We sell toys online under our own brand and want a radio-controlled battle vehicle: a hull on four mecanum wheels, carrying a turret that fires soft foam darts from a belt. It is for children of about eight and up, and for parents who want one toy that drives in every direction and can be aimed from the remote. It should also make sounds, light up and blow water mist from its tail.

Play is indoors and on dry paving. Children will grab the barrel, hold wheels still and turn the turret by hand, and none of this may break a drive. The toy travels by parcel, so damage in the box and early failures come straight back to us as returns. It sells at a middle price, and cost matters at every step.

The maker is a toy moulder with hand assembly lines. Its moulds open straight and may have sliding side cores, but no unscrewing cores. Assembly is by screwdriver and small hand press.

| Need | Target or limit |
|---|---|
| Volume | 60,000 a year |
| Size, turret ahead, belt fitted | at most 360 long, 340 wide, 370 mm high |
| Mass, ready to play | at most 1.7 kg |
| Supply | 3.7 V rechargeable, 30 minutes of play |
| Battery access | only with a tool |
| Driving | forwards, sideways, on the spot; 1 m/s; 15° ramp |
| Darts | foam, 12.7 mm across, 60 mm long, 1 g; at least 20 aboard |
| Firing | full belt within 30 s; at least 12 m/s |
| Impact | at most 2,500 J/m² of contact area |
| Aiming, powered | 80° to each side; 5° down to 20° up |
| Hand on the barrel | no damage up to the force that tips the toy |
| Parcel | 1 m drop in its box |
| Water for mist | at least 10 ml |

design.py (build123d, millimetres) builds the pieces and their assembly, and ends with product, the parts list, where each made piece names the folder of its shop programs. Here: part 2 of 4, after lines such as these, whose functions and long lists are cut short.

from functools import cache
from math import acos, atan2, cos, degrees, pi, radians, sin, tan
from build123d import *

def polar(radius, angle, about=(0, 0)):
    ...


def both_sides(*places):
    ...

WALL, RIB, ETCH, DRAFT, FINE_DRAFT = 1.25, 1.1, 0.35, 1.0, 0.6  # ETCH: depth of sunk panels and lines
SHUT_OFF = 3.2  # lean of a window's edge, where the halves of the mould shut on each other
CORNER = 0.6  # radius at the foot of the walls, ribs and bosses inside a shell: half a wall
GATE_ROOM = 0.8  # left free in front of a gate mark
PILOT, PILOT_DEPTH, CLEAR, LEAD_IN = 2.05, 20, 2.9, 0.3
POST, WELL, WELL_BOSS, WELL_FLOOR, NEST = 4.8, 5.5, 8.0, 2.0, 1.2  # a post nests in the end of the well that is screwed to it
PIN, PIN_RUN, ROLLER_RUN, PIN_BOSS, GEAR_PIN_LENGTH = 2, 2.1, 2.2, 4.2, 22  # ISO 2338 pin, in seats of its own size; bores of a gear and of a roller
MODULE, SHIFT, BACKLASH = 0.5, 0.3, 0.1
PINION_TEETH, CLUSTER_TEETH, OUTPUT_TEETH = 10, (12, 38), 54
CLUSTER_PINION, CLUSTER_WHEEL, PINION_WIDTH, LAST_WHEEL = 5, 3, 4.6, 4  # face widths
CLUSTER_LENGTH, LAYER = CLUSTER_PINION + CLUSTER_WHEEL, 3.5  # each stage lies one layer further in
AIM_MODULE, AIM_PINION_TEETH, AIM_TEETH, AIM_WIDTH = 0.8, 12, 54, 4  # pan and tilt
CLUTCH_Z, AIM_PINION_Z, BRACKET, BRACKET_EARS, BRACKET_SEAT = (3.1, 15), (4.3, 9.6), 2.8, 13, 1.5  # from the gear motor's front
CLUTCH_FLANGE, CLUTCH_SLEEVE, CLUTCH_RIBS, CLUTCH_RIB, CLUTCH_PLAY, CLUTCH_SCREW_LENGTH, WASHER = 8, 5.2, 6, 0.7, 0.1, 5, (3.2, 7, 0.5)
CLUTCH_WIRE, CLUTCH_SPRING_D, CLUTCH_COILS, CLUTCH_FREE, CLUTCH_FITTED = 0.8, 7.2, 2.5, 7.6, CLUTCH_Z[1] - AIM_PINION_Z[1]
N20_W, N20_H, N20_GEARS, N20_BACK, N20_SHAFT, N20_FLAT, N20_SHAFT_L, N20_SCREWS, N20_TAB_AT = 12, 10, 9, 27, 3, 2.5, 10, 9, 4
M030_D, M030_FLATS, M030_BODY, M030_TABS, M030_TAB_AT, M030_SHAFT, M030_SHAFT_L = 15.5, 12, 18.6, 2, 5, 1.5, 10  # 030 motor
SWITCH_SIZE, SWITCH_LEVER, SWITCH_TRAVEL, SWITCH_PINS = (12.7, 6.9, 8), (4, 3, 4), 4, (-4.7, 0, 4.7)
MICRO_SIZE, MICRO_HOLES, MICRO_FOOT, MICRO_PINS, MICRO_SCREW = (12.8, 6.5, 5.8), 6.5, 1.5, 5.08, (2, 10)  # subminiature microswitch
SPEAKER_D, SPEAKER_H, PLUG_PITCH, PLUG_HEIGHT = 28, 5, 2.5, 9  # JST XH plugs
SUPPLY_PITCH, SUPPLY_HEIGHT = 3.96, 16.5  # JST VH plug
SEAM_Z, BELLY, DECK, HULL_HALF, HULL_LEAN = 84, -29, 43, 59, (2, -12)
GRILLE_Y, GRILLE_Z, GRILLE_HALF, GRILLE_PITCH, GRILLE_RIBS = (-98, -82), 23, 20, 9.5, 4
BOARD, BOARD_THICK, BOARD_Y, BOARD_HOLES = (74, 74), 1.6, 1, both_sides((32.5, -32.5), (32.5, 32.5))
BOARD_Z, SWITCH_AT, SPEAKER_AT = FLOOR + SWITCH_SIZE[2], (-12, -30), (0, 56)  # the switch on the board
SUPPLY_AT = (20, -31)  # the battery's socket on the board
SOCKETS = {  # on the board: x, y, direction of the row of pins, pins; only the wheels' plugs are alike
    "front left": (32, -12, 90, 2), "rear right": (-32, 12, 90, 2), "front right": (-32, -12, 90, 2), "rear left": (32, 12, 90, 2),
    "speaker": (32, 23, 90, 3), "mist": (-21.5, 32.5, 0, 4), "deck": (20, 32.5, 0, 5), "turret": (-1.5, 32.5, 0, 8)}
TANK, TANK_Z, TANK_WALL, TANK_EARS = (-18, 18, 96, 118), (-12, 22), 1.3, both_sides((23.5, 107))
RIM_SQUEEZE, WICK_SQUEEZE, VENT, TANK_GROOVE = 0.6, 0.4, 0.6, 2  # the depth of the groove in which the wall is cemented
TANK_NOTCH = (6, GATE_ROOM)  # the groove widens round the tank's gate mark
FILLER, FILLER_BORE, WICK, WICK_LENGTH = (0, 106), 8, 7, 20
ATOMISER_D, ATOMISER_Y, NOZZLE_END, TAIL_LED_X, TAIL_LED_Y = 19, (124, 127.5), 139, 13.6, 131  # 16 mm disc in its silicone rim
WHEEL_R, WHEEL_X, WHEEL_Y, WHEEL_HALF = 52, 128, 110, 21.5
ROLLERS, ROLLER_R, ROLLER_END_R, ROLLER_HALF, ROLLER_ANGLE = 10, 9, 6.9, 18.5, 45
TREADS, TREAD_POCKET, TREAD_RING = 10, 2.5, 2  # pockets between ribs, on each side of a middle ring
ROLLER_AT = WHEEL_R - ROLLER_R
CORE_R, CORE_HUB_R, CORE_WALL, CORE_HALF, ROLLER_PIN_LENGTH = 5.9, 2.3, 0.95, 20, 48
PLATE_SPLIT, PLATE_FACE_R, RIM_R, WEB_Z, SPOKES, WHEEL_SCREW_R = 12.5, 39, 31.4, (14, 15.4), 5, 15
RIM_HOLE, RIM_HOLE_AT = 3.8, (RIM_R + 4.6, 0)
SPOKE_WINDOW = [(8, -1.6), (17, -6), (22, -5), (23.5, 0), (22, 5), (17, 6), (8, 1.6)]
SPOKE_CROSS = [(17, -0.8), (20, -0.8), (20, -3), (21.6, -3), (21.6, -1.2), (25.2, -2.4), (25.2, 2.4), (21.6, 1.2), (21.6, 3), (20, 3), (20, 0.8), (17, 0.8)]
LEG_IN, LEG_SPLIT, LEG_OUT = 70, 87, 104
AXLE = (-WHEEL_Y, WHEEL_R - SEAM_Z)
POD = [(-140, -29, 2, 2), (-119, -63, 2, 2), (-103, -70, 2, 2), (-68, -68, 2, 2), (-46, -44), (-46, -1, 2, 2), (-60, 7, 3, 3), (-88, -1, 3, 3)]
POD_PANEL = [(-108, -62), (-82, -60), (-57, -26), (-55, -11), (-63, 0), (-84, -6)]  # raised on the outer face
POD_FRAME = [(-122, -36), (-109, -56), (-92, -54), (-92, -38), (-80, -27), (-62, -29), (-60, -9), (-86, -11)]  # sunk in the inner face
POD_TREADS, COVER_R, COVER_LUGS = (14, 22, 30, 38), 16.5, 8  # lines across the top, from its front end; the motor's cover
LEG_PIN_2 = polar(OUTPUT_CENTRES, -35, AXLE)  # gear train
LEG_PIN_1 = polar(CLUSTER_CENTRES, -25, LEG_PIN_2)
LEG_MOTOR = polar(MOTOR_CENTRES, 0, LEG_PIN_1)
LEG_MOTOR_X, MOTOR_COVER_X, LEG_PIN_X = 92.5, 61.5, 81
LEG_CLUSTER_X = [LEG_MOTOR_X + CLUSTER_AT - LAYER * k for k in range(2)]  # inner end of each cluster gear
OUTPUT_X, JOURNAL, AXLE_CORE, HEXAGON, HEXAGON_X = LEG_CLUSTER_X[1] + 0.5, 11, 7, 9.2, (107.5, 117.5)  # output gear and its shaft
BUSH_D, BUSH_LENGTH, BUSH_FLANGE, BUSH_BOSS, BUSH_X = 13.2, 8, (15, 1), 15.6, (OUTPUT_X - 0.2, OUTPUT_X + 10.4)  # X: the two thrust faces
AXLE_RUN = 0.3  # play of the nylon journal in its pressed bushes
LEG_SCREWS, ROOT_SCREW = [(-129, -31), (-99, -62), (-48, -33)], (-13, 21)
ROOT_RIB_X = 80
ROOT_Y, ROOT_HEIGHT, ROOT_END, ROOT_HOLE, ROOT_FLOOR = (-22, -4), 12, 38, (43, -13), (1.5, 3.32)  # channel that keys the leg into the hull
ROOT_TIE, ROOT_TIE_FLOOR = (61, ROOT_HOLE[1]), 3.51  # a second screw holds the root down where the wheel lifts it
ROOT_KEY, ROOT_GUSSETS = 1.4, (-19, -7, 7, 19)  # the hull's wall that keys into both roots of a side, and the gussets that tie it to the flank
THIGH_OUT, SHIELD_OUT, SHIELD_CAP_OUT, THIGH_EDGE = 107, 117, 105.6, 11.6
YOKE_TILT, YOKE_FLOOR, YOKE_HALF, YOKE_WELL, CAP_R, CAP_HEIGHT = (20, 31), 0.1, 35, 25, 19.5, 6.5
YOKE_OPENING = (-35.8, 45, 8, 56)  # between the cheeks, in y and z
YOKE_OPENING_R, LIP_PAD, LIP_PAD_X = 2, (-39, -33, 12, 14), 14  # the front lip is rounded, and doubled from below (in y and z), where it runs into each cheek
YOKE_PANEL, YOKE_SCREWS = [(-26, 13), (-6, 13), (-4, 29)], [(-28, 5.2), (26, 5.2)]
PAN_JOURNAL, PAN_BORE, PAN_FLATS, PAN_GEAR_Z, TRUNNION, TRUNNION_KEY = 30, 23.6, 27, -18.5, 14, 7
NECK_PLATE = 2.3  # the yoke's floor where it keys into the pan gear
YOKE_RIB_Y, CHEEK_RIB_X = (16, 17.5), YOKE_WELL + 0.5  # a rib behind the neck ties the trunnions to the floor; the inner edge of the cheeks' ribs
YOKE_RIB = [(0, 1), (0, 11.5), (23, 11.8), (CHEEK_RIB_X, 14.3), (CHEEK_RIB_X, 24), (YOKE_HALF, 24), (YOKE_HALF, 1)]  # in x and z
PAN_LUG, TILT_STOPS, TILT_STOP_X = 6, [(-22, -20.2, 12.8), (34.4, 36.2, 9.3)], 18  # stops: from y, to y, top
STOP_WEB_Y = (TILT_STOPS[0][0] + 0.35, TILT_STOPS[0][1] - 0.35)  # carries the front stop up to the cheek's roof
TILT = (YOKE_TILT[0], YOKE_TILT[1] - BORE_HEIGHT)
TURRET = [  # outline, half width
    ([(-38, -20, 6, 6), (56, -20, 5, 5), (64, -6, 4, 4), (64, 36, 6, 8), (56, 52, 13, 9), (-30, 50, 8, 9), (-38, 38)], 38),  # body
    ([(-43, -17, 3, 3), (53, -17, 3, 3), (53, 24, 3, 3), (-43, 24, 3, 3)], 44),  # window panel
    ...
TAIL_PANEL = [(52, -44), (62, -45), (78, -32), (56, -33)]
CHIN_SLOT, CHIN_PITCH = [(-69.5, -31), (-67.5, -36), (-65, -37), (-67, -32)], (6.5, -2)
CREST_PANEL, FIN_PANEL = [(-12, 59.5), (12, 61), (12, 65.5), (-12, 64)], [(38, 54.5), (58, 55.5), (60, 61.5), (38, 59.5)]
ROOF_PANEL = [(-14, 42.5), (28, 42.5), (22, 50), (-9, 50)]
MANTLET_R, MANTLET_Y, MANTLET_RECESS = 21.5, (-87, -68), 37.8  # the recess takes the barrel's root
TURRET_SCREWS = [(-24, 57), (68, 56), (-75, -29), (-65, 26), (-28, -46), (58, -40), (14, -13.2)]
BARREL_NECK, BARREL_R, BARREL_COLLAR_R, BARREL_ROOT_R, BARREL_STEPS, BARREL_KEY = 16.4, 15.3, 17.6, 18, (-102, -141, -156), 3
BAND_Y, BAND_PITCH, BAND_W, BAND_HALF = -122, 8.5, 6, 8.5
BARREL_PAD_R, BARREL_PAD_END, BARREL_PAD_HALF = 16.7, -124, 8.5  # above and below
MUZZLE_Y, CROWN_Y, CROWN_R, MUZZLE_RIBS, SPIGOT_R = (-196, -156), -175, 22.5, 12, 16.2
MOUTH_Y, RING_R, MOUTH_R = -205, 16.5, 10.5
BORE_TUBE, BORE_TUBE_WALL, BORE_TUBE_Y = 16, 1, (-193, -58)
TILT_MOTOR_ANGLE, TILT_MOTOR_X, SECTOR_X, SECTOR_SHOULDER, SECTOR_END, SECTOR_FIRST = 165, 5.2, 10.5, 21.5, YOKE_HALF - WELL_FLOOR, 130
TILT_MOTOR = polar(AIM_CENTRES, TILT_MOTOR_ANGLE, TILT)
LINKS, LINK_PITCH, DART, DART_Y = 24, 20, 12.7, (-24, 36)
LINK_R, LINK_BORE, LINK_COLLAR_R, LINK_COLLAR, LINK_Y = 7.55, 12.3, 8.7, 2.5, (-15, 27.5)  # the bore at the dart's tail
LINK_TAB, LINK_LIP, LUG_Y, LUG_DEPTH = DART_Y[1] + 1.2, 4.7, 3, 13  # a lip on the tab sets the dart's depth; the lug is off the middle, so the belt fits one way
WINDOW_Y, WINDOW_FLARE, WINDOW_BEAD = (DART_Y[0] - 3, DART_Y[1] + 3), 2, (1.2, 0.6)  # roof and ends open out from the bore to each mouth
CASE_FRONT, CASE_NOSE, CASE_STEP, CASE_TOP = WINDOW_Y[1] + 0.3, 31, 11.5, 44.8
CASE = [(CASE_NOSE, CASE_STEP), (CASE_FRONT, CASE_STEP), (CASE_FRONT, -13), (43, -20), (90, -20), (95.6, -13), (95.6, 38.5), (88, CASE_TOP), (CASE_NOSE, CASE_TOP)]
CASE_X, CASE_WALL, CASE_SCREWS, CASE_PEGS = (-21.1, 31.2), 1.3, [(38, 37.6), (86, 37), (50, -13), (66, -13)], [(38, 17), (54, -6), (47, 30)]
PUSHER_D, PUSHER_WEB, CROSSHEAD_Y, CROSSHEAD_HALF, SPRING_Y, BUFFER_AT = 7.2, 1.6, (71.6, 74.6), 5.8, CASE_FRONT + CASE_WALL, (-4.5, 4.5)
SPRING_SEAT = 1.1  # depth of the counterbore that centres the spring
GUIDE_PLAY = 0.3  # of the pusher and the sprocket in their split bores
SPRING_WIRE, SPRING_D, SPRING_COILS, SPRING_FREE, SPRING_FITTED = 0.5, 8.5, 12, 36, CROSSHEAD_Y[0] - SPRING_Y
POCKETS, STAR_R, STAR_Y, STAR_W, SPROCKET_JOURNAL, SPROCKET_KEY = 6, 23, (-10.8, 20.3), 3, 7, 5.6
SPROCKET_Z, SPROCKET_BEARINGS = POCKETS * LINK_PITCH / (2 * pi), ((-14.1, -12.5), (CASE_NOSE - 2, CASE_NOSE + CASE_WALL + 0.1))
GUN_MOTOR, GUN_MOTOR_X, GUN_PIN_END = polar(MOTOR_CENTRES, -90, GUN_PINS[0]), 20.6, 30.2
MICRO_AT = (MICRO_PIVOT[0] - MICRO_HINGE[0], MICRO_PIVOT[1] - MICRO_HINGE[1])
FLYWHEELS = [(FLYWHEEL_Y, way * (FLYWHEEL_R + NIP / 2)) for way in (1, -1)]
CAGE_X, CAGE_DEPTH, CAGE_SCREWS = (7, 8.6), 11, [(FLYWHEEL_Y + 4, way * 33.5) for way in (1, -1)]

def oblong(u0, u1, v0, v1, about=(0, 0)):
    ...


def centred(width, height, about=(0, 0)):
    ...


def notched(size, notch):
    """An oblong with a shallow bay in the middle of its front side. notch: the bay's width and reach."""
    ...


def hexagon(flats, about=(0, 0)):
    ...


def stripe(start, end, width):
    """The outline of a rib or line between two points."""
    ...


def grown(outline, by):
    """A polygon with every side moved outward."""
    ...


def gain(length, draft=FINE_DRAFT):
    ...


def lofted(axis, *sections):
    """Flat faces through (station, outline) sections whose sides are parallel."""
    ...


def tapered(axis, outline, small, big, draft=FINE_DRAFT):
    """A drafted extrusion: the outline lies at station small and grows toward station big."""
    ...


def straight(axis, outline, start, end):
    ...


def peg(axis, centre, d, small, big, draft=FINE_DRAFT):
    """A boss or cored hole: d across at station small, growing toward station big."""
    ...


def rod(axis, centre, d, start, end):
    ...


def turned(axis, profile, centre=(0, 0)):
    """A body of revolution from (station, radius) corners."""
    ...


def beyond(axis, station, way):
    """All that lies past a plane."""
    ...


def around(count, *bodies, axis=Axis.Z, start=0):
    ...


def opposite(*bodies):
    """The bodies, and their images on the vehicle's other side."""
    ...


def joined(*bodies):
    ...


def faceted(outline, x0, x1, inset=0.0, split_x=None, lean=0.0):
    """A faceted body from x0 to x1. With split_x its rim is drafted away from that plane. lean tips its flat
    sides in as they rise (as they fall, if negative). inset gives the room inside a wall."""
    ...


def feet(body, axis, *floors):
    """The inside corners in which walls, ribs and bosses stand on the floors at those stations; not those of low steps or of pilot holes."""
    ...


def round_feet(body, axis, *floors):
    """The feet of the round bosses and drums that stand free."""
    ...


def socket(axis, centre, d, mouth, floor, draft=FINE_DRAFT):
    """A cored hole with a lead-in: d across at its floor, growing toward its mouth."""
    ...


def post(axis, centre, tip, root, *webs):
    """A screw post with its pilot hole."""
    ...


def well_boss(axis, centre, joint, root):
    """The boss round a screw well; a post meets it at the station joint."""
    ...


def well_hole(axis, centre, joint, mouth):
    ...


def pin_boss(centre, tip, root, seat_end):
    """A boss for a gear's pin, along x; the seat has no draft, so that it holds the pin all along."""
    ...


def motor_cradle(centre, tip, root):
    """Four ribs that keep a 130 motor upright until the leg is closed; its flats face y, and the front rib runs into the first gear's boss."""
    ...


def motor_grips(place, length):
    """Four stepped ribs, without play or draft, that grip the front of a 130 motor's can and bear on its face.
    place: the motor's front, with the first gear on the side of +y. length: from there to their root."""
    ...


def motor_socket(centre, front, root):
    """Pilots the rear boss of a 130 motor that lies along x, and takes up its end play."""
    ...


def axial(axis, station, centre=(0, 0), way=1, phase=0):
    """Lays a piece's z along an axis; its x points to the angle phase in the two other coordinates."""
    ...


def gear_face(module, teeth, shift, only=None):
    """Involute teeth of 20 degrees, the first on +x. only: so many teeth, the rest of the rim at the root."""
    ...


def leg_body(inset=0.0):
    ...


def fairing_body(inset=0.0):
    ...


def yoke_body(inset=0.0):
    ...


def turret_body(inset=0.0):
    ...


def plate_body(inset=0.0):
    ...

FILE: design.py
def make_grille():
    front, back = GRILLE_Y[0], GRILLE_Y[1] - 0.2
    with BuildPart() as arch:
        with BuildSketch(Plane.YZ):
            with BuildLine():
                ThreePointArc((front, 0), (front + 5.5, 8.8), (back - 0.3, 13))
                Polyline((back - 0.3, 13), (back, 0), (front, 0))
            make_face()
        extrude(amount=3, both=True)
    rib = arch.part.intersect(tapered("z", oblong(-1.9, 1.9, front - 2, back + 2), 13.5, 0)).solid()
    with BuildPart() as grille:
        add(straight("z", oblong(0.2 - GRILLE_HALF, GRILLE_HALF - GATE_ROOM, back - 2.5, back), 0, 1.5))  # bar that ties the ribs
        with GridLocations(GRILLE_PITCH, 0, GRILLE_RIBS, 1):
            add(rib)
    return grille.part


def plug_pins(pins):
    return [PLUG_PITCH * (k - (pins - 1) / 2) for k in range(pins)]


def make_board():
    with BuildPart() as board:
        with BuildSketch():
            RectangleRounded(*BOARD, 2)
            with Locations(*BOARD_HOLES):
                Circle(CLEAR / 2, mode=Mode.SUBTRACT)
            with Locations(*((SWITCH_AT[0] + x, SWITCH_AT[1]) for x in SWITCH_PINS)):
                Circle(0.8, mode=Mode.SUBTRACT)
            with Locations(*(polar(along, angle, (x, y)) for x, y, angle, pins in SOCKETS.values() for along in plug_pins(pins))):
                Circle(0.5, mode=Mode.SUBTRACT)
            with Locations(SUPPLY_AT), GridLocations(SUPPLY_PITCH, 0, 2, 1):
                Circle(0.85, mode=Mode.SUBTRACT)
        extrude(amount=BOARD_THICK)
    return board.part


# ================================================================ mist unit
def make_tank():
    (low, high), back, face = TANK_Z, TANK[3], ATOMISER_Y[0]
    with BuildPart() as tank:
        add([tapered("z", grown(oblong(*TANK), -gain(high - low)), high, low), peg("z", FILLER, FILLER_BORE + 2.8, DECK, high - 1)])
        add(turned("y", [(back - 1, 0), (back - 1, ATOMISER_D / 2 + 0.07), (face, ATOMISER_D / 2), (face, ATOMISER_D / 2 - 1.5), (back, ATOMISER_D / 2 - 1.6),
                         (back, WICK / 2 + 1.6), (face - 0.3, WICK / 2 + 1.5), (face - 0.3, 0)]))  # seat of the atomiser round the wick's sleeve
        add(tapered("z", grown(oblong(*TANK), -TANK_WALL - gain(high - TANK_WALL - low)), high - TANK_WALL, low), mode=Mode.SUBTRACT)
        add([peg("z", FILLER, FILLER_BORE, DECK, high - 3), peg("y", (0, 0), WICK - WICK_SQUEEZE, back - 3, face)], mode=Mode.SUBTRACT)
        fillet(feet(tank.part, "z", high - TANK_WALL, high), CORNER)
    return tank.part


def make_tank_floor():
    """The tank's wall is cemented into the groove between the rim and the tray."""
    low, top, tray, rim = TANK_Z[0] - TANK_WALL, -WICK / 2 - 0.5, grown(oblong(*TANK), -TANK_WALL - 0.12), grown(notched(TANK, TANK_NOTCH), 0.05)
    with BuildPart() as floor:
        with BuildSketch(Plane.XY.offset(low)):
            Polygon(*grown(rim, 1), align=None)
            with Locations((0, TANK_EARS[0][1])):
                RectangleRounded(2 * TANK_EARS[0][0] + 7, 8, 2)
            with Locations(*TANK_EARS):
                Circle(CLEAR / 2, mode=Mode.SUBTRACT)
        extrude(amount=TANK_WALL)
        add(straight("z", grown(rim, 1), TANK_Z[0], TANK_Z[0] + TANK_GROOVE) - straight("z", rim, TANK_Z[0], top))
        add(tapered("z", tray, top, low + 0.5))  # a raised tray, so that the wick reaches the last drop
        add(tapered("z", grown(tray, -TANK_WALL), top - TANK_WALL, low), mode=Mode.SUBTRACT)
    return floor.part


def make_filler_plug():
    with BuildPart() as plug:
        add(turned("z", [(2, 0), (2, 6.2), (1.2, 7), (0, 7), (0, FILLER_BORE / 2 + 0.3), (-5, FILLER_BORE / 2 + 0.3), (-6, FILLER_BORE / 2 - 0.3),
                         (-6, FILLER_BORE / 2 - 1.6), (0, FILLER_BORE / 2 - 1.8), (0, 0)]))
        add(straight("z", oblong(-2.5, 2.5, 5, 11), 0, 1.4))  # pull tab
        add(peg("z", (0, 0), VENT, 2.1, -0.1, 3), mode=Mode.SUBTRACT)  # lets air in; too fine for water to run out
    return plug.part


def make_mist_nozzle():
    start, lip, outer, inner = TANK[3] + 1.5, ATOMISER_Y[1] - RIM_SQUEEZE, ATOMISER_D / 2 + 1.9, ATOMISER_D / 2 + 0.08
    with BuildPart() as nozzle:
        add(turned("y", [(start, inner + 0.1), (start, outer - 0.15), (TAIL_LED_Y, outer), (NOZZLE_END, outer - 0.15), (NOZZLE_END, inner),
                         (lip + 1.6, inner - 0.15), (lip + 1.6, 4.5), (lip, 4.5), (lip, inner)]))
        add([peg("y", at, 6, NOZZLE_END - 1, TAIL_LED_Y) for at in both_sides((TAIL_LED_X, 0))])  # dry pockets for the LEDs
        add([peg("y", at, 3, TAIL_LED_Y + 5, TAIL_LED_Y) for at in both_sides((TAIL_LED_X, 0))], mode=Mode.SUBTRACT)
        add(tapered("y", oblong(-1.8, 1.8, inner - 1, outer + 1), lip, start - 1), mode=Mode.SUBTRACT)  # way out for the disc's leads
    return nozzle.part


# ================================================================ legs
def root_channel():
    """The keyed root: a channel, open upward, in which the motor's leads run into the hull."""
    (y0, y1), grow = ROOT_Y, gain(LEG_IN + 0.5 - ROOT_END)
    outline = [(y0, 0), (y1, 0), (y1, ROOT_HEIGHT), (y1 - 2.4, ROOT_HEIGHT), (y1 - 2.4, 3.6), (y0 + 2.4, 3.6), (y0 + 2.4, ROOT_HEIGHT), (y0, ROOT_HEIGHT)]
    return tapered("x", grown(outline, -grow), ROOT_END, LEG_IN + 0.5)


def root_notch():
    """Takes the top of the hull's key wall and post; the screw's hole rises from it."""
    return joined(straight("z", centred(ROOT_KEY + 0.15, 20, ROOT_HOLE), -1, ROOT_FLOOR[0]), rod("z", ROOT_HOLE, POST + 0.2, -1, ROOT_FLOOR[0]), rod("z", ROOT_HOLE, CLEAR, 0, ROOT_FLOOR[1] + 0.1))


def root_tie_seat():
    """Takes the top of the hull's outer post, with room all round; the screw's hole rises from it."""
    return joined(rod("z", ROOT_TIE, POST + 0.6, -1, ROOT_FLOOR[0]), rod("z", ROOT_TIE, CLEAR + 0.3, 0, ROOT_TIE_FLOOR + 0.1))


def pod_treads(face, way):
    """Lines across the pod's top, from a flat side to the block in the middle."""
    start, end = POD[0][:2], POD[-1][:2]
    slope = degrees(atan2(end[1] - start[1], end[0] - start[0]))
    return [straight("x", stripe(polar(0.65, slope - 90, polar(along, slope, start)), polar(1, slope + 90, polar(along, slope, start)), 1), face, face + way * 6) for along in POD_TREADS]


def bush_seat(face, way, floor):
    """The bore that grips an axle bush whose thrust face lies at x = face."""
    end = face + way * BUSH_LENGTH
    return socket("x", AXLE, BUSH_D - 0.06 - 2 * gain(floor - end), face + way * BUSH_FLANGE[1], floor)


@cache
def make_leg_inner_a():
    outside, wall, screws = MOTOR_COVER_X, LEG_IN + WALL, [*LEG_SCREWS, ROOT_SCREW]
    stub_seat = peg("x", AXLE, BUSH_BOSS, BUSH_X[0] - BUSH_FLANGE[1], LEG_IN) - bush_seat(BUSH_X[0], -1, LEG_IN)
    with BuildPart() as room:
        add([leg_body(WALL), beyond("x", LEG_SPLIT, 1)])
        add([stub_seat, *(well_boss("x", at, LEG_SPLIT - NEST, outside) for at in screws)], mode=Mode.SUBTRACT)
        add([pin_boss(at, x - 0.2, outside, LEG_PIN_X - 0.1) for at, x in zip((LEG_PIN_1, LEG_PIN_2), LEG_CLUSTER_X)], mode=Mode.SUBTRACT)
        add(tapered("x", oblong(ROOT_Y[0], ROOT_Y[0] + WALL, -30, 35), ROOT_RIB_X, LEG_IN), mode=Mode.SUBTRACT)  # backs the root channel
        add([*motor_cradle(LEG_MOTOR, LEG_SPLIT - 1, outside), motor_socket(LEG_MOTOR, LEG_MOTOR_X, outside + WALL)], mode=Mode.SUBTRACT)
    with BuildPart() as leg:
        add([leg_body(), root_channel()])
        add([tapered("x", stripe(*(polar(r, 360 * k / COVER_LUGS, LEG_MOTOR) for r in (COVER_R - 0.8, COVER_R + 1.1)), 7), LEG_IN - 2.5, LEG_IN + 0.5) for k in range(COVER_LUGS)])
        add(room.part, mode=Mode.SUBTRACT)
        add([well_hole("x", at, LEG_SPLIT - NEST, LEG_IN - 1) for at in screws], mode=Mode.SUBTRACT)
        add([straight("x", oblong(ROOT_Y[0] + 3, ROOT_Y[1] - 3, 4.2, ROOT_HEIGHT - 1), LEG_IN - 1, wall + 1), root_notch(), root_tie_seat()], mode=Mode.SUBTRACT)
        add([straight("x", POD_FRAME, LEG_IN - 1, LEG_IN + ETCH), *pod_treads(LEG_IN, 1), straight("x", centred(1.4, 9, LEG_MOTOR), outside - 1, outside + ETCH)], mode=Mode.SUBTRACT)
        add([turned("x", [(outside - 1, r), (outside + ETCH, r), (outside + ETCH, r + 1.2), (outside - 1, r + 1.2)], LEG_MOTOR) for r in (6.5, 11)], mode=Mode.SUBTRACT)
        fillet(feet(leg.part, "x", wall, outside + WALL), CORNER)
    return leg.part


@cache
def make_leg_outer_a():
    outside, joint = LEG_OUT + 1, LEG_SPLIT - NEST
    tips = {at: x + CLUSTER_LENGTH + 0.2 for at, x in zip((LEG_PIN_1, LEG_PIN_2), LEG_CLUSTER_X)}
    with BuildPart() as room:
        add([leg_body(WALL), beyond("x", LEG_SPLIT, -1)])
        add([*(post("x", at, joint, outside) for at in LEG_SCREWS), peg("x", ROOT_SCREW, WELL_BOSS, LEG_SPLIT, outside), rod("x", ROOT_SCREW, POST, joint, LEG_SPLIT)], mode=Mode.SUBTRACT)
        add([peg("x", at, PIN_BOSS, tip, outside) for at, tip in tips.items()], mode=Mode.SUBTRACT)
        add([peg("x", AXLE, BUSH_BOSS, BUSH_X[1] + BUSH_FLANGE[1], outside), *motor_grips(axial("x", LEG_MOTOR_X, LEG_MOTOR, phase=90), outside - LEG_MOTOR_X)], mode=Mode.SUBTRACT)
    with BuildPart() as leg:
        add([leg_body(), tapered("x", POD_PANEL, LEG_OUT + 1.2, LEG_OUT - 0.5, 30), peg("x", AXLE, BUSH_BOSS, HEXAGON_X[0] - 0.5, LEG_OUT - 0.5)])
        add(room.part, mode=Mode.SUBTRACT)
        add([tapered("x", grown(POD_PANEL, -5), LEG_OUT + 0.5, LEG_OUT + 1.5, 30), *pod_treads(LEG_OUT, -1)], mode=Mode.SUBTRACT)
        add([socket("x", at, PIN, tip, LEG_PIN_X + GEAR_PIN_LENGTH + 0.1, 0) for at, tip in tips.items()], mode=Mode.SUBTRACT)
        add([bush_seat(BUSH_X[1], 1, HEXAGON_X[0]), rod("x", ROOT_SCREW, CLEAR, joint - 1, outside),
             peg("x", ROOT_SCREW, POST + 0.3, LEG_SPLIT + 1, outside)], mode=Mode.SUBTRACT)  # the fairing's post reaches into this well
        fillet(feet(leg.part, "x", LEG_OUT - WALL), CORNER)
    return leg.part


def make_leg_inner_b():
    with BuildPart() as leg:
        add(make_leg_inner_a())
        mirror(about=Plane.YZ, mode=Mode.REPLACE)
    return leg.part


def make_leg_outer_b():
    with BuildPart() as leg:
        add(make_leg_outer_a())
        mirror(about=Plane.YZ, mode=Mode.REPLACE)
    return leg.part


def fairing_opening():
    """Under the thighs the rim is left off, and the legs come out."""
    return tapered("x", oblong(-58, 58, -40, THIGH_EDGE), THIGH_OUT - WALL, LEG_IN - 1, SHUT_OFF)


def make_fairing():
    with BuildPart() as room:
        add([fairing_body(WALL), fairing_opening()])
        add([post("x", at, LEG_SPLIT + 1, SHIELD_OUT) for at in both_sides(ROOT_SCREW)], mode=Mode.SUBTRACT)
    with BuildPart() as fairing:
        add(fairing_body())
        add(room.part, mode=Mode.SUBTRACT)
        fillet(feet(fairing.part, "x", *(face - WALL for face in (SHIELD_OUT, SHIELD_CAP_OUT, THIGH_OUT))), CORNER)
        add(straight("x", oblong(-19, 19, THIGH_EDGE - 0.5, THIGH_EDGE + 0.5), SHIELD_OUT - ETCH, SHIELD_OUT + 1), mode=Mode.SUBTRACT)  # panel line
    return fairing.part


# ================================================================ gears
def make_motor_pinion():
    with BuildPart() as pinion:
        extrude(gear_face(MODULE, PINION_TEETH, SHIFT), PINION_WIDTH)
        add(socket("z", (0, 0), 1.94, 0, PINION_WIDTH, 0), mode=Mode.SUBTRACT)  # pressed on the motor's knurled 2 mm shaft
    return pinion.part


def make_cluster_gear():
    with BuildPart() as gear:
        extrude(gear_face(MODULE, CLUSTER_TEETH[0], SHIFT), CLUSTER_PINION)
        extrude(gear_face(MODULE, CLUSTER_TEETH[1], -SHIFT).moved(Pos(0, 0, CLUSTER_PINION)), CLUSTER_WHEEL)
        add(turned("z", [(CLUSTER_LENGTH - 1.2, 3), (CLUSTER_LENGTH, 2.8), (CLUSTER_LENGTH, 7.2), (CLUSTER_LENGTH - 1.2, 7)]), mode=Mode.SUBTRACT)  # web
        add(socket("z", (0, 0), PIN_RUN, 0, CLUSTER_LENGTH, 0), mode=Mode.SUBTRACT)
    return gear.part


def axle_core():
    return peg("z", (0, 0), AXLE_CORE, HEXAGON_X[0] - OUTPUT_X - 2.5, -BUSH_LENGTH)


def make_output_gear():
    """The last wheel with the axle in one: z = 0 is its inner face. The hexagon's corners run into the journal without a step."""
    shoulder, start, end = (x - OUTPUT_X for x in (BUSH_X[1] - 0.2, *HEXAGON_X))
    with BuildPart() as gear:
        extrude(gear_face(MODULE, OUTPUT_TEETH, -SHIFT), LAST_WHEEL)
        add([peg("z", (0, 0), JOURNAL, -BUSH_LENGTH, 0), peg("z", (0, 0), JOURNAL + 1.4, shoulder, LAST_WHEEL), peg("z", (0, 0), JOURNAL, start, shoulder), tapered("z", hexagon(HEXAGON), end, start)])
        add(turned("z", [(2, 6.6), (0, 6.4), (0, 11), (2, 10.8)]), mode=Mode.SUBTRACT)  # web
        add([axle_core(), socket("z", (0, 0), PILOT - 0.2, end, start)], mode=Mode.SUBTRACT)
    return gear.part


def make_axle_bush():
    """z = 0 is its thrust face."""
    with BuildPart() as bush:
        add([peg("z", (0, 0), BUSH_D, BUSH_LENGTH, 0), peg("z", (0, 0), BUSH_FLANGE[0], BUSH_FLANGE[1], 0)])
        add(socket("z", (0, 0), JOURNAL + AXLE_RUN, 0, BUSH_LENGTH), mode=Mode.SUBTRACT)
    return bush.part


# ================================================================ wheels
def roller_notch():
    """Room for a roller's end in a plate, up to its thrust face, and the pocket that takes its pin from the side."""
    corner = lambda s, w: polar(w, ROLLER_ANGLE + 90, polar(s, ROLLER_ANGLE))  # along and across the roller
    seat, end = CORE_HALF + 0.2, ROLLER_PIN_LENGTH / 2 + 0.1
    notch = straight("x", [corner(seat, ROLLER_END_R + 0.2), corner(6, ROLLER_R + 0.6), corner(seat, -6)], ROLLER_AT - 8.6, WHEEL_R + 2)
    foot = corner(end, -1.05)
    outline = [corner(seat - 3, 1.05), corner(end, 1.05), foot, (foot[0] + 0.1, 10), (corner(seat - 3, 1.05)[0], 10)]
    pocket = straight("x", outline, ROLLER_AT - 3, ROLLER_AT + 3).intersect(tapered("z", oblong(ROLLER_AT - 1.02, ROLLER_AT + 1.02, 0, 25), 19, 9, DRAFT))
    return joined(notch, pocket.solid())


@cache
def plate_rim():
    """What the inner and the outer plate share: scalloped rim, pin lugs, drum and web."""
    lug = tapered("z", oblong(ROLLER_AT - 3.2, WHEEL_R, 12, 20.4), PLATE_SPLIT, WHEEL_HALF, DRAFT)
    drum = turned("z", [(0, RIM_R - 1.3), (0, RIM_R - 0.25), (WHEEL_HALF - WALL, RIM_R), (WHEEL_HALF + 0.5, RIM_R), (WHEEL_HALF + 0.5, RIM_R - 1.3),
                        (WEB_Z[1], RIM_R - 1.5), (WEB_Z[1], 0), (WEB_Z[0], 0), (WEB_Z[0], RIM_R - 1.5)])
    with BuildPart() as room:
        add(plate_body(WALL))
        add(around(ROLLERS, lug), mode=Mode.SUBTRACT)
    with BuildPart() as plate:
        add(plate_body())
        add([room.part, rod("z", (0, 0), 2 * RIM_R - 1, 0, WHEEL_HALF)], mode=Mode.SUBTRACT)
        add(around(ROLLERS, roller_notch()), mode=Mode.SUBTRACT)
        add(drum)
        fillet(round_feet(plate.part, "z", WEB_Z[0], WHEEL_HALF - WALL), CORNER)
        add(around(ROLLERS, straight("z", hexagon(RIM_HOLE + 1.6, RIM_HOLE_AT), WHEEL_HALF - 0.5, WHEEL_HALF + ETCH), start=24))
        add(around(ROLLERS, straight("z", hexagon(RIM_HOLE, RIM_HOLE_AT), PLATE_SPLIT, WHEEL_HALF + 1), start=24), mode=Mode.SUBTRACT)  # ring of holes, each with a rim
    return plate.part


@cache
def make_wheel_outer_a():
    web = WEB_Z[1]
    with BuildPart() as plate:
        add(plate_rim())
        add([turned("z", [(web - 0.5, 24.8), (web + 0.7, 24.8), (web + 0.7, 26.2), (web - 0.5, 26.2)]), peg("z", (0, 0), 9, web + 3, web - 0.5, 5)])
        add(around(SPOKES, straight("z", SPOKE_CROSS, web - 0.5, web + 0.7), post("z", (WHEEL_SCREW_R, 0), -NEST, WEB_Z[0])))
        fillet(round_feet(plate.part, "z", WEB_Z[0]), CORNER)
        add([*around(SPOKES, straight("z", SPOKE_WINDOW, WEB_Z[0] - 1, web + 1), start=180 / SPOKES), peg("z", (0, 0), WELL, web + 4, WEB_Z[0] - 1)], mode=Mode.SUBTRACT)
    return plate.part


@cache
def make_wheel_inner_a():
    mouth, floor = (WHEEL_X - x for x in HEXAGON_X)
    with BuildPart() as plate:
        add(plate_rim())
        add([peg("z", (0, 0), HEXAGON + 5.6, mouth, WEB_Z[0] + 1), peg("z", (0, 0), HEXAGON + 5.6, floor - WELL_FLOOR, WEB_Z[0] + 1)])
        add(around(SPOKES, well_boss("z", (WHEEL_SCREW_R, 0), NEST, WEB_Z[0] + 1)))
        fillet(round_feet(plate.part, "z", *WEB_Z), CORNER)
        add(around(SPOKES, well_hole("z", (WHEEL_SCREW_R, 0), NEST, WEB_Z[1] + 1)), mode=Mode.SUBTRACT)
        add([tapered("z", hexagon(HEXAGON + 0.1), floor, mouth + 1), rod("z", (0, 0), CLEAR, 0, mouth)], mode=Mode.SUBTRACT)
    return plate.part


def make_wheel_outer_b():
    with BuildPart() as plate:
        add(make_wheel_outer_a())
        mirror(about=Plane.XZ, mode=Mode.REPLACE)
    return plate.part


def make_wheel_inner_b():
    with BuildPart() as plate:
        add(make_wheel_inner_a())
        mirror(about=Plane.XZ, mode=Mode.REPLACE)
    return plate.part


def make_roller_core():
    """A sleeve and a hub on a middle web; the sleeve's ends show as white rings."""
    draft, web = gain(CORE_HALF), WALL / 2
    with BuildPart() as core:
        add(turned("z", [(0, ROLLER_RUN / 2), (0, CORE_R + draft), (CORE_HALF, CORE_R), (CORE_HALF, CORE_R - CORE_WALL), (web, CORE_R - CORE_WALL - draft),
                         (web, CORE_HUB_R + draft), (CORE_HALF, CORE_HUB_R), (CORE_HALF, ROLLER_RUN / 2 + draft)]))
        mirror(about=Plane.XY)
    return core.part

def make_roller_tyre():
    groove = tapered("z", oblong(ROLLER_END_R + 0.1, ROLLER_R + 1, -TREAD_POCKET / 2, TREAD_POCKET / 2), TREAD_RING / 2, ROLLER_HALF + 0.1)
    end, middle = CORE_R + gain(CORE_HALF - ROLLER_HALF), CORE_R + gain(CORE_HALF)
    with BuildPart() as tyre:
        with BuildSketch(Plane.XZ):
            with BuildLine():
                ThreePointArc((ROLLER_END_R, -ROLLER_HALF), (ROLLER_R, 0), (ROLLER_END_R, ROLLER_HALF))
                Polyline((ROLLER_END_R, ROLLER_HALF), (end, ROLLER_HALF), (middle, 0), (end, -ROLLER_HALF), (ROLLER_END_R, -ROLLER_HALF))
            make_face()
        revolve(axis=Axis.Z)
        add(around(TREADS, groove, groove.mirror(Plane.XY), start=180 / TREADS), mode=Mode.SUBTRACT)
    return tyre.part


# ================================================================ yoke and the drives that aim the turret
def yoke_openings(way):
    """The well in which the turret swings, and the neck, whose flats slide into the two grooves of the pan gear and bear at their ends."""
    radius, flat = PAN_JOURNAL / 2 + 0.15, PAN_FLATS / 2 + 0.2
    half = flat - gain(radius + 1 - (radius ** 2 - flat ** 2) ** 0.5, SHUT_OFF)
    neck = tapered("x", oblong(-half, half, -2, 3), way * (radius + 1), -way, SHUT_OFF).intersect(rod("z", (0, 0), 2 * radius, -4, 5)).solid()
    well = tapered("x", oblong(*YOKE_OPENING), way * YOKE_WELL, -way, SHUT_OFF)
    corner = well.edges().group_by(Axis((0, 0, 0), (way, 0, 0)))[-1].sort_by(Axis.Y)[0]
    return well.fillet(YOKE_OPENING_R, [corner]), neck


def yoke_half(way, features):
    """way: 1 for the left half, -1 for the right."""
    face, (well, neck) = way * YOKE_HALF, yoke_openings(way)
    plate = tapered("x", oblong(-20, 20, YOKE_FLOOR, YOKE_FLOOR + NECK_PLATE), 0, face)
    stops = [tapered("x", oblong(y0, y1, YOKE_FLOOR, top), way * TILT_STOP_X, face) for y0, y1, top in TILT_STOPS]  # meet the turret under its side wall
    rib, web = (tapered("x", oblong(*span, 0, YOKE_TILT[1]), way * x, face) for span, x in ((YOKE_RIB_Y, 0), (STOP_WEB_Y, CHEEK_RIB_X)))
    rib = rib.intersect(straight("y", [(way * x, z) for x, z in YOKE_RIB], 0, YOKE_TILT[0])).solid()
    pad = tapered("x", oblong(*LIP_PAD), way * LIP_PAD_X, face) - well
    with BuildPart() as room:
        add([yoke_body(WALL), beyond("x", 0, -way), well])
        add([plate, rib, web, pad, *stops, *features], mode=Mode.SUBTRACT)
    with BuildPart() as yoke:
        add(yoke_body())
        add(room.part, mode=Mode.SUBTRACT)
        add([neck, straight("x", YOKE_PANEL, face - way * ETCH, face + way), peg("x", YOKE_TILT, PILOT - 0.35, way * (SECTOR_SHOULDER - 5), face + way)], mode=Mode.SUBTRACT)
        fillet(round_feet(yoke.part, "x", face - way * WALL), CORNER)
    return yoke.part


def make_yoke_left():
    key = peg("x", YOKE_TILT, TRUNNION_KEY + 4, YOKE_WELL, YOKE_HALF) - tapered("x", hexagon(TRUNNION_KEY + 0.1, YOKE_TILT), SECTOR_END, YOKE_WELL)  # holds the tilt sector still
    thrust = peg("x", YOKE_TILT, TRUNNION + 3, YOKE_WELL, YOKE_HALF) - peg("x", YOKE_TILT, TRUNNION - 0.2, YOKE_HALF, YOKE_WELL)
    with BuildPart() as yoke:
        add(yoke_half(1, [key, thrust, *(post("x", at, -NEST, YOKE_HALF, tapered("x", oblong(-2, 2, -4.5, 0, at), 0.1, YOKE_HALF)) for at in YOKE_SCREWS)]))
        add(rod("x", YOKE_TILT, CLEAR, YOKE_WELL, YOKE_HALF + 1), mode=Mode.SUBTRACT)
    return yoke.part


def make_yoke_right():
    trunnion = joined(peg("x", YOKE_TILT, TRUNNION, -21, -YOKE_HALF), peg("x", YOKE_TILT, TRUNNION + 3, -YOKE_WELL, -YOKE_HALF))
    inside = [trunnion - peg("x", YOKE_TILT, TRUNNION - 3.2, -YOKE_HALF, -21), peg("x", YOKE_TILT, POST, -YOKE_WELL, -YOKE_HALF)]
    with BuildPart() as yoke:
        add(yoke_half(-1, [*inside, *(well_boss("x", at, -NEST, -YOKE_HALF) for at in YOKE_SCREWS)]))
        add([well_hole("x", at, -NEST, -YOKE_HALF - 1) for at in YOKE_SCREWS], mode=Mode.SUBTRACT)
    return yoke.part


def make_pivot_cap():
    h = CAP_HEIGHT
    with BuildPart() as cap:
        add(turned("z", [(0, CAP_R), (2.5, CAP_R - 0.2), (4, CAP_R - 1.5), (h - 0.6, 11), (h - 0.6, 9.6), (h, 9.4), (h, WELL / 2 + 0.1), (WELL_FLOOR, WELL / 2),
                         (WELL_FLOOR, CLEAR / 2), (0, CLEAR / 2), (0, WELL_BOSS / 2), (h - WALL, WELL_BOSS / 2 + 0.2), (h - WALL, 9), (2.4, CAP_R - 2.2), (0, CAP_R - WALL)]))
        add(around(6, straight("z", hexagon(3, (15, 0)), 4.2, h - 0.6), start=30))  # bolt heads
    return cap.part


def make_pan_gear():
    """Gear, journal and neck in one; z = 0 is the collar's top. The turret's leads rise through it."""
    top, groove = PAN_GEAR_Z + AIM_WIDTH, oblong(PAN_FLATS / 2, PAN_JOURNAL, 0, YOKE_FLOOR + NECK_PLATE + 0.2)
    with BuildPart() as gear:
        extrude(gear_face(AIM_MODULE, AIM_TEETH, -SHIFT).moved(Location((0, 0, PAN_GEAR_Z), (0, 0, 90))), AIM_WIDTH)
        add([peg("z", (0, 0), PAN_JOURNAL - 0.1, 4.5, top), straight("z", oblong(-PAN_LUG / 2, PAN_LUG / 2, -20, -17.6), top, top + 3)])  # the lug meets the collar's stop ribs
        add(turned("z", [(PAN_GEAR_Z, 14.4), (PAN_GEAR_Z + 2, 14.6), (PAN_GEAR_Z + 2, 18.4), (PAN_GEAR_Z, 18.6)]), mode=Mode.SUBTRACT)  # web
        add(peg("z", (0, 0), PAN_BORE, 4.5, PAN_GEAR_Z), mode=Mode.SUBTRACT)
        add(around(2, straight("x", groove, -PAN_JOURNAL, PAN_JOURNAL)), mode=Mode.SUBTRACT)
    return gear.part


def sector_core():
    shoulder, length = SECTOR_SHOULDER - SECTOR_X, YOKE_WELL - SECTOR_X - 0.1
    return joined(peg("z", (0, 0), TRUNNION - 1, shoulder - 2, 0), peg("z", (0, 0), TRUNNION - 4, length - 2, 0))


def make_tilt_sector():
    """Along z from its inner face; its hub is the turret's left trunnion, and the cap's screw draws its key into the yoke."""
    length, end, first = YOKE_WELL - SECTOR_X - 0.1, SECTOR_END - SECTOR_X, SECTOR_FIRST
    with BuildPart() as sector:
        extrude(gear_face(AIM_MODULE, AIM_TEETH, -SHIFT, 9).rotate(Axis.Z, first), AIM_WIDTH)
        add(straight("z", [(0, 0), *(polar(30, first + a) for a in (-4, 26, 57))], -1, 5), mode=Mode.INTERSECT)
        add([peg("z", (0, 0), TRUNNION + 2.6, SECTOR_SHOULDER - SECTOR_X, 0), peg("z", (0, 0), TRUNNION, length, 0), tapered("z", hexagon(TRUNNION_KEY), end, length)])
        add([sector_core(), socket("z", (0, 0), PILOT - 0.2, end, length - 3)], mode=Mode.SUBTRACT)
    return sector.part


def clutch_ribs(face, play=0.0):
    """V ribs of 90 degrees on a face; with play, the grooves that take them."""
    vee = [(-CLUTCH_RIB, face), (CLUTCH_RIB, face), (0.1 - play / 2, face + CLUTCH_RIB - 0.1 + play / 2), (play / 2 - 0.1, face + CLUTCH_RIB - 0.1 + play / 2)]
    return around(CLUTCH_RIBS, straight("x", vee, CLUTCH_SLEEVE / 2 - 0.5, CLUTCH_FLANGE / 2 - 0.2 + play))


def make_aim_pinion():
    """It turns on the clutch hub's sleeve, and a spring presses its grooves onto the hub's ribs."""
    low, high = AIM_PINION_Z
    with BuildPart() as pinion:
        extrude(gear_face(AIM_MODULE, AIM_PINION_TEETH, SHIFT), high - low)
        add([socket("z", (0, 0), CLUTCH_SLEEVE + 0.3, high - low, 0), *clutch_ribs(0, CLUTCH_PLAY)], mode=Mode.SUBTRACT)
    return pinion.part


def make_clutch_hub():
    (low, high), face = CLUTCH_Z, AIM_PINION_Z[0]
    with BuildPart() as hub:
        add([rod("z", (0, 0), CLUTCH_FLANGE, low, face), peg("z", (0, 0), CLUTCH_SLEEVE, high, face), *clutch_ribs(face)])
        with BuildSketch(Plane.XY.offset(low)):  # D bore for the N20's shaft
            Circle(N20_SHAFT / 2 - 0.02)
            with Locations((0, N20_FLAT)):
                Rectangle(N20_SHAFT, N20_SHAFT, mode=Mode.SUBTRACT)
        extrude(amount=N20_SHAFT_L - low, mode=Mode.SUBTRACT)
        add(socket("z", (0, 0), PILOT - 0.1, high, N20_SHAFT_L), mode=Mode.SUBTRACT)
    return hub.part


def make_coil(outer, wire, length):
    with BuildPart() as spring:
        with BuildSketch():
            Circle(outer / 2)
            Circle(outer / 2 - wire, mode=Mode.SUBTRACT)
        extrude(amount=length)
    return spring.part


def make_clutch_spring():
    return make_coil(CLUTCH_SPRING_D, CLUTCH_WIRE, CLUTCH_FITTED)


def make_motor_bracket():
    with BuildPart() as bracket:
        with BuildSketch():
            RectangleRounded(2 * BRACKET_EARS + 7, N20_H, 3)
            Circle(2.1, mode=Mode.SUBTRACT)
            with GridLocations(N20_SCREWS, 0, 2, 1):
                Circle(0.9, mode=Mode.SUBTRACT)
            with GridLocations(2 * BRACKET_EARS, 0, 2, 1):
                Circle(CLEAR / 2, mode=Mode.SUBTRACT)
        extrude(amount=BRACKET)
        with BuildSketch(Plane.XY.offset(BRACKET_SEAT)):  # the motor's screws lie under the clutch
            SlotCenterToCenter(N20_SCREWS, 3.8)
        extrude(amount=BRACKET, mode=Mode.SUBTRACT)
    return bracket.part


# ================================================================ turret
def belt_window(flare=0.0):
    """The belt's way through the turret: a notch for each collar of a link, and a slot for its lug."""
    front, back, tube, collar = WINDOW_Y[0] - flare, WINDOW_Y[1] + flare, LINK_R + 0.2, LINK_COLLAR_R + 0.2
    edge = [(front, tube)]
    for y in (LINK_Y[0], LINK_Y[1] - LINK_COLLAR):
        start, end = y - 0.8 - flare, y + LINK_COLLAR + 0.8 + flare
        edge += [(start, tube), (start, collar), (end, collar), (end, tube)]
    edge.append((back, tube))
    floor, roof, half = [(y, -z) for y, z in edge], [(y, z + flare) for y, z in edge], 1.1 + flare
    slot = [(LUG_Y - half, -tube), (LUG_Y - half, -LUG_DEPTH - 0.5), (LUG_Y + half, -LUG_DEPTH - 0.5), (LUG_Y + half, -tube)]
    return floor[:5] + slot + floor[5:] + roof[::-1]


def belt_way(way, wall=0.0):
    face = TURRET[1][1]
    return lofted("x", *((way * x, grown(belt_window(flare), wall + gain(x))) for x, flare in ((0, 0), (face, WINDOW_FLARE), (face + 6, WINDOW_FLARE))))


def launcher_gap(way):
    """The launcher's front is the back wall of the belt's tunnel."""
    case = CASE_X[way > 0] + way * 0.1
    return tapered("x", oblong(WINDOW_Y[1] - 1.6 + gain(case, SHUT_OFF), WINDOW_Y[1] + 9, -20, 20), case, -way, SHUT_OFF)


def turret_inlet(way):
    """The leads come in here."""
    return tapered("x", oblong(2, 22, TILT[1] - 22, TILT[1] - 12), way * 6, -way, SHUT_OFF)


def turret_half(way, features):
    """way: 1 for the left shell, -1 for the right."""
    far, case, (front, back), belly, panel = way * 50, CASE_X[way > 0] + way * 0.1, WINDOW_Y, way * TURRET[4][1], TURRET[1][1]
    tunnel = joined(belt_way(way, WALL), tapered("x", oblong(front - 2.6, front, -LINK_COLLAR_R - 0.8, LINK_COLLAR_R + 0.8), 0, far))
    stars = [tapered("x", oblong(y - 1.4, y + STAR_W + 1.4, 0, 20), way * STAR_R, -way) for y in STAR_Y]  # the sprocket reaches the belt through these slots
    tunnel = tunnel.cut(*stars, launcher_gap(way))
    bearing = tapered("x", oblong(SPROCKET_BEARINGS[0][0], SPROCKET_BEARINGS[0][1] - 0.3, LINK_COLLAR_R + 1, SPROCKET_Z + SPROCKET_JOURNAL / 2 + 2), 0, far)
    bearing -= rod("y", (0, SPROCKET_Z), SPROCKET_JOURNAL + GUIDE_PLAY, front, back)
    sockets = [peg("x", at, 7, case, far) - peg("x", at, 4.05, far, case) for at in CASE_PEGS]
    mouth, bore = BORE_TUBE_Y[1], BORE_TUBE / 2 - BORE_TUBE_WALL
    bulkhead = tapered("x", oblong(mouth - 1.2, mouth + 0.5, -10.5, 10.5), 0, far)  # seats the bore tube
    funnel = turned("y", [(mouth - 2, 0), (mouth - 2, BORE_TUBE / 2 + 0.05), (mouth + 0.05, BORE_TUBE / 2 + 0.05), (mouth + 0.05, bore), (mouth + 1, bore + 1), (mouth + 1, 0)])
    with BuildPart() as port:  # it takes a dart that stands 2.8 off the bore
        for y, half_width, half_height in ((front - 3, bore - 0.3, bore - 0.3), (front + 0.01, bore + 2.2, LINK_R)):
            with BuildSketch(Plane.XZ.offset(-y)):
                Ellipse(half_width, half_height)
        loft()
    bead = straight("x", grown(belt_window(WINDOW_FLARE), gain(panel) + WINDOW_BEAD[0]), way * (panel - 2), way * (panel + WINDOW_BEAD[1]))
    with BuildPart() as room:
        add([turret_body(WALL), beyond("x", 0, -way)])
        add([tunnel, bearing, bulkhead - funnel, *sockets, peg("x", TILT, TRUNNION + 4, way * (SECTOR_SHOULDER + 0.2), belly), *features], mode=Mode.SUBTRACT)
    with BuildPart() as shell:
        add([turret_body(), bead])
        add(room.part, mode=Mode.SUBTRACT)
        add([belt_way(way), rod("x", TILT, TRUNNION + 0.35, way * 18, belly + way), straight("x", TAIL_PANEL, belly - way * ETCH, belly + way)], mode=Mode.SUBTRACT)
        add([straight("x", outline, way * (TURRET[k][1] - ETCH), way * (TURRET[k][1] + 0.1)) for outline, k in (
            (CREST_PANEL, 6), (FIN_PANEL, 7), (CHIN_SLOT, 9), ([(y + CHIN_PITCH[0], z + CHIN_PITCH[1]) for y, z in CHIN_SLOT], 9))], mode=Mode.SUBTRACT)
        add([straight("x", ROOF_PANEL, 0, far) - faceted(TURRET[12][0], ETCH - TURRET[12][1], TURRET[12][1] - ETCH, 0, 0),
             straight("y", centred(2 * BARREL_ROOT_R + 0.4, BARREL_KEY + 0.2), MANTLET_Y[0] - 1, MANTLET_Y[0] + WALL + 1)], mode=Mode.SUBTRACT)
        add([rod("y", (0, 0), 2 * BARREL_NECK + 0.2, MANTLET_Y[0] - 10, MANTLET_Y[0] + WALL + 3), rod("y", (0, 0), MANTLET_RECESS, MANTLET_Y[0] - 10, MANTLET_Y[0]),
             port.part], mode=Mode.SUBTRACT)
        add(turret_inlet(way), mode=Mode.SUBTRACT)
        fillet(feet(shell.part, "x", *(way * (TURRET[k][1] - WALL) for k in (0, 2, 3, 4, 5, 6, 7))), CORNER)
        fillet(feet(shell.part, "x", way * (panel - WALL)).filter_by_position(Axis.Y, front - 5, 0), CORNER)  # the tunnel's front, and the sprocket's bearing
    return shell.part


def tunnel_tie(way, width):
    """Joins the last screw's boss to the floor of the belt's tunnel."""
    y, z = TURRET_SCREWS[-1]
    return tapered("x", oblong(y - width / 2, y + width / 2, z + 2, -LINK_R - 1), way * 0.5, way * 45)


def make_turret_left():
    ears = [post("x", polar(way * BRACKET_EARS, TILT_MOTOR_ANGLE - 90, TILT_MOTOR), TILT_MOTOR_X + BRACKET, 45) for way in (1, -1)]
    rests = [tapered("x", oblong(way * 3, way * 6, -RIB / 2, RIB / 2, at), CAGE_X[1] + M030_BODY + 0.1, 45) for at in FLYWHEELS for way in (1, -1)]  # behind the flywheels' motors
    with BuildPart() as shell:
        add(turret_half(1, [*ears, *rests, *(post("x", at, CAGE_X[1], 45) for at in CAGE_SCREWS), *(post("x", at, -NEST, 45) for at in TURRET_SCREWS), tunnel_tie(1, POST - 0.4)]))
    return shell.part


def make_turret_right():
    with BuildPart() as shell:
        add(turret_half(-1, [*(well_boss("x", at, -NEST, -45) for at in TURRET_SCREWS), tunnel_tie(-1, WELL)]))
        add([well_hole("x", at, -NEST, -45) for at in TURRET_SCREWS], mode=Mode.SUBTRACT)
    return shell.part


def barrel_bores():
    """The two cores, which meet in the barrel's waist."""
    (root, waist, collar), end, r = BARREL_STEPS, MANTLET_Y[0] + WALL + 2.1, BARREL_R - 2
    return [turned("y", [(BAND_Y, 0), (BAND_Y, r), (root, r + 0.25), (root + 3, r + 1.3), (end, r + 1.5), (end, 0)]),
            turned("y", [(BAND_Y, 0), (BAND_Y, r), (waist, r + 0.25), (waist - 3, r + 1.3), (collar - 8, r + 1.5), (collar - 8, 0)])]


def make_barrel():
    (root, waist, collar), face, inner = BARREL_STEPS, MANTLET_Y[0] - 0.1, MANTLET_Y[0] + WALL + 0.1
    with BuildPart() as bands:  # a sunk panel on each side, in which three bands stand
        add(turned("y", [(BAND_Y - 18, BARREL_R - 0.9), (BAND_Y + 18, BARREL_R - 0.9), (BAND_Y + 18, BARREL_R + 1), (BAND_Y - 18, BARREL_R + 1)]))
        add(joined(*(straight("x", centred(*size, (BAND_Y, 0)), 0, 20) for size in ((28, 2 * BAND_HALF + 2), (35, BAND_HALF + 2)))), mode=Mode.INTERSECT)
        add([straight("x", centred(BAND_W, 2 * BAND_HALF - 1, (BAND_Y + k * BAND_PITCH, 0)), 0, 20) for k in (-1, 0, 1)], mode=Mode.SUBTRACT)
    sleeve = turned("y", [(root + 2, BARREL_R - 1), (root + 2, BARREL_PAD_R), (BARREL_PAD_END + 2, BARREL_PAD_R), (BARREL_PAD_END, BARREL_R - 0.2), (BARREL_PAD_END, BARREL_R - 1)])
    pad = sleeve.intersect(straight("y", oblong(-BARREL_PAD_HALF, BARREL_PAD_HALF, 0, 20), collar, face)).solid()
    with BuildPart() as barrel:
        add(turned("y", [(inner + 2, 0), (inner + 2, BARREL_ROOT_R), (inner + 0.1, BARREL_ROOT_R), (inner, BARREL_NECK), (face, BARREL_NECK), (face - 0.1, BARREL_ROOT_R),
                         (root + 2, BARREL_ROOT_R), (root, BARREL_R), (waist, BARREL_R), (waist - 2, BARREL_COLLAR_R), (collar + 0.1, BARREL_COLLAR_R),
                         (collar, SPIGOT_R), (collar - 7.5, SPIGOT_R), (collar - 8, SPIGOT_R - 0.4), (collar - 8, 0)]))
        add(straight("y", centred(2 * BARREL_ROOT_R - 0.4, BARREL_KEY), face - 0.5, inner + 0.5))  # keys it in the shells
        add(around(2, pad, axis=Axis.Y))
        add([*barrel_bores(), *opposite(bands.part)], mode=Mode.SUBTRACT)
    return barrel.part


def make_muzzle():
    front, neck, tube, seat = MUZZLE_Y[0], MOUTH_R + 3, BORE_TUBE / 2, CROWN_R - WALL - 0.1
    ribs = turned("y", [(front + 1.5, RING_R - 1), (front + 3, RING_R + 1.8), (CROWN_Y - 4, CROWN_R - 0.3), (CROWN_Y - 1, CROWN_R - 0.2), (CROWN_Y - 1, CROWN_R - 2.4)])
    rib = ribs.intersect(tapered("y", oblong(-2.2, 2.2, 10, 30), front, CROWN_Y, 3)).solid()
    with BuildPart() as muzzle:
        add(turned("y", [(front - 5, MOUTH_R + 1.5), (front - 5, neck - 0.06), (front, neck), (front, RING_R - 0.3), (CROWN_Y - 2.2, CROWN_R - 2.1), (CROWN_Y - 1.5, CROWN_R - 0.1),
                         (CROWN_Y, CROWN_R), (CROWN_Y, seat), (CROWN_Y + 3, seat - 0.05), (CROWN_Y + 3, seat - 1.2), (CROWN_Y - 2, CROWN_R - 3.5), (front + WALL, RING_R - 1.5),
                         (front + WALL, tube + 1.5), (front + 7, tube + 1.4), (front + 7, tube + 0.15), (BORE_TUBE_Y[0] - 0.1, tube + 0.05),
                         (BORE_TUBE_Y[0] - 0.1, tube - BORE_TUBE_WALL), (front, tube - BORE_TUBE_WALL), (front, MOUTH_R + 1.4)]))
        add(around(MUZZLE_RIBS, rib, axis=Axis.Y, start=180 / MUZZLE_RIBS))
    return muzzle.part


def make_muzzle_collar():
    back, seat = MUZZLE_Y[1], CROWN_R - WALL
    pads = turned("y", [(CROWN_Y + 1, CROWN_R - 0.8), (CROWN_Y + 1, CROWN_R - 0.1), (CROWN_Y + 5, CROWN_R - 0.2), (back - 4, BARREL_COLLAR_R + 2), (back - 3, BARREL_COLLAR_R),
                        (CROWN_Y + 5, CROWN_R - 1.8)])
    pad = pads.intersect(tapered("y", oblong(-4.5, 4.5, 10, 30), back, CROWN_Y, 8)).solid()
    with BuildPart() as collar:
        add(turned("y", [(back, SPIGOT_R + 0.08), (back, BARREL_COLLAR_R + 0.2), (CROWN_Y + 3.5, CROWN_R - 0.3), (CROWN_Y, CROWN_R), (CROWN_Y, seat + 0.05), (CROWN_Y + 3.1, seat),
                         (back - 6, SPIGOT_R + 1.2), (back - 6, SPIGOT_R + 0.15)]))
        add(around(MUZZLE_RIBS // 2, pad, axis=Axis.Y))
    return collar.part


def make_muzzle_ring():
    back, neck = MUZZLE_Y[0], MOUTH_R + 3
    with BuildPart() as ring:
        add(turned("y", [(MOUTH_Y, MOUTH_R), (MOUTH_Y, RING_R - 2), (MOUTH_Y + 1.5, RING_R - 0.6), (back, RING_R), (back, neck + 0.08), (back - 6, neck), (back - 6, MOUTH_R + 0.1)]))
        add(opposite(tapered("y", oblong(RING_R - 1.3, RING_R + 1, -3, 3), back - 3, MOUTH_Y, 3)), mode=Mode.SUBTRACT)  # a notch on each side
    return ring.part


def make_bore_tube():
    with BuildPart() as tube:
        with BuildSketch():
            Circle(BORE_TUBE / 2)
            Circle(BORE_TUBE / 2 - BORE_TUBE_WALL, mode=Mode.SUBTRACT)
        extrude(amount=BORE_TUBE_Y[1] - BORE_TUBE_Y[0])
    return tube.part


# ================================================================ launcher
def case_body(way, inset=0.0):
    face = CASE_X[way > 0] - way * inset
    return tapered("x", grown(CASE, -inset - gain(face)), face, 0)


def case_outlets(way):
    """Notches in the seam for the leads of the cycle switch and, on the right, of the motor."""
    switch = tapered("x", oblong(55, 61, -22, -17), way * 3, -way, SHUT_OFF)
    return [switch] if way > 0 else [switch, tapered("x", centred(11, 4, (GUN_MOTOR[0] - 1, CASE[3][1])), -14, 1, SHUT_OFF)]


def case_half(way, features, seats):
    """way: 1 for the left half, -1 for the right. seats: the place, diameter, mouth and floor of each pin's seat."""
    face, (front, back) = CASE_X[way > 0], SPROCKET_BEARINGS[1]
    guide = tapered("x", oblong(CASE_FRONT + 1, SPRING_Y + SPRING_SEAT, -7, 6.3), 0, face - way)  # guides the pusher and seats its spring
    collar = rod("y", (0, SPROCKET_Z), SPROCKET_JOURNAL + 3.2, front, CASE_NOSE + 1) - beyond("x", 0, -way)  # the sprocket's rear bearing
    with BuildPart() as case:
        add([case_body(way), *(peg("x", at, 4, face + way * 3.5, face - way * 0.5) for at in CASE_PEGS)])
        add(case_body(way, CASE_WALL), mode=Mode.SUBTRACT)
        fillet(feet(case.part, "x", face - way * CASE_WALL), CORNER)
        add([guide, collar, *features, *(peg("x", at, PIN_BOSS - PIN + pin, mouth, face - way) for at, pin, mouth, floor in seats)])
        fillet(round_feet(case.part, "x", face - way * CASE_WALL), CORNER)
        add([socket("x", *seat, 0) for seat in seats], mode=Mode.SUBTRACT)
        add([rod("y", (0, 0), PUSHER_D + GUIDE_PLAY, DART_Y[1], SPRING_Y), rod("y", (0, 0), SPRING_D + 0.4, SPRING_Y, SPRING_Y + SPRING_SEAT + 1),
             rod("y", (0, SPROCKET_Z), SPROCKET_JOURNAL + GUIDE_PLAY, front - 1, back + 1)], mode=Mode.SUBTRACT)
        add(case_outlets(way), mode=Mode.SUBTRACT)
    return case.part


def micro_holes():
    return [(MICRO_AT[0] + way * MICRO_HOLES / 2, MICRO_AT[1]) for way in (-1, 1)]
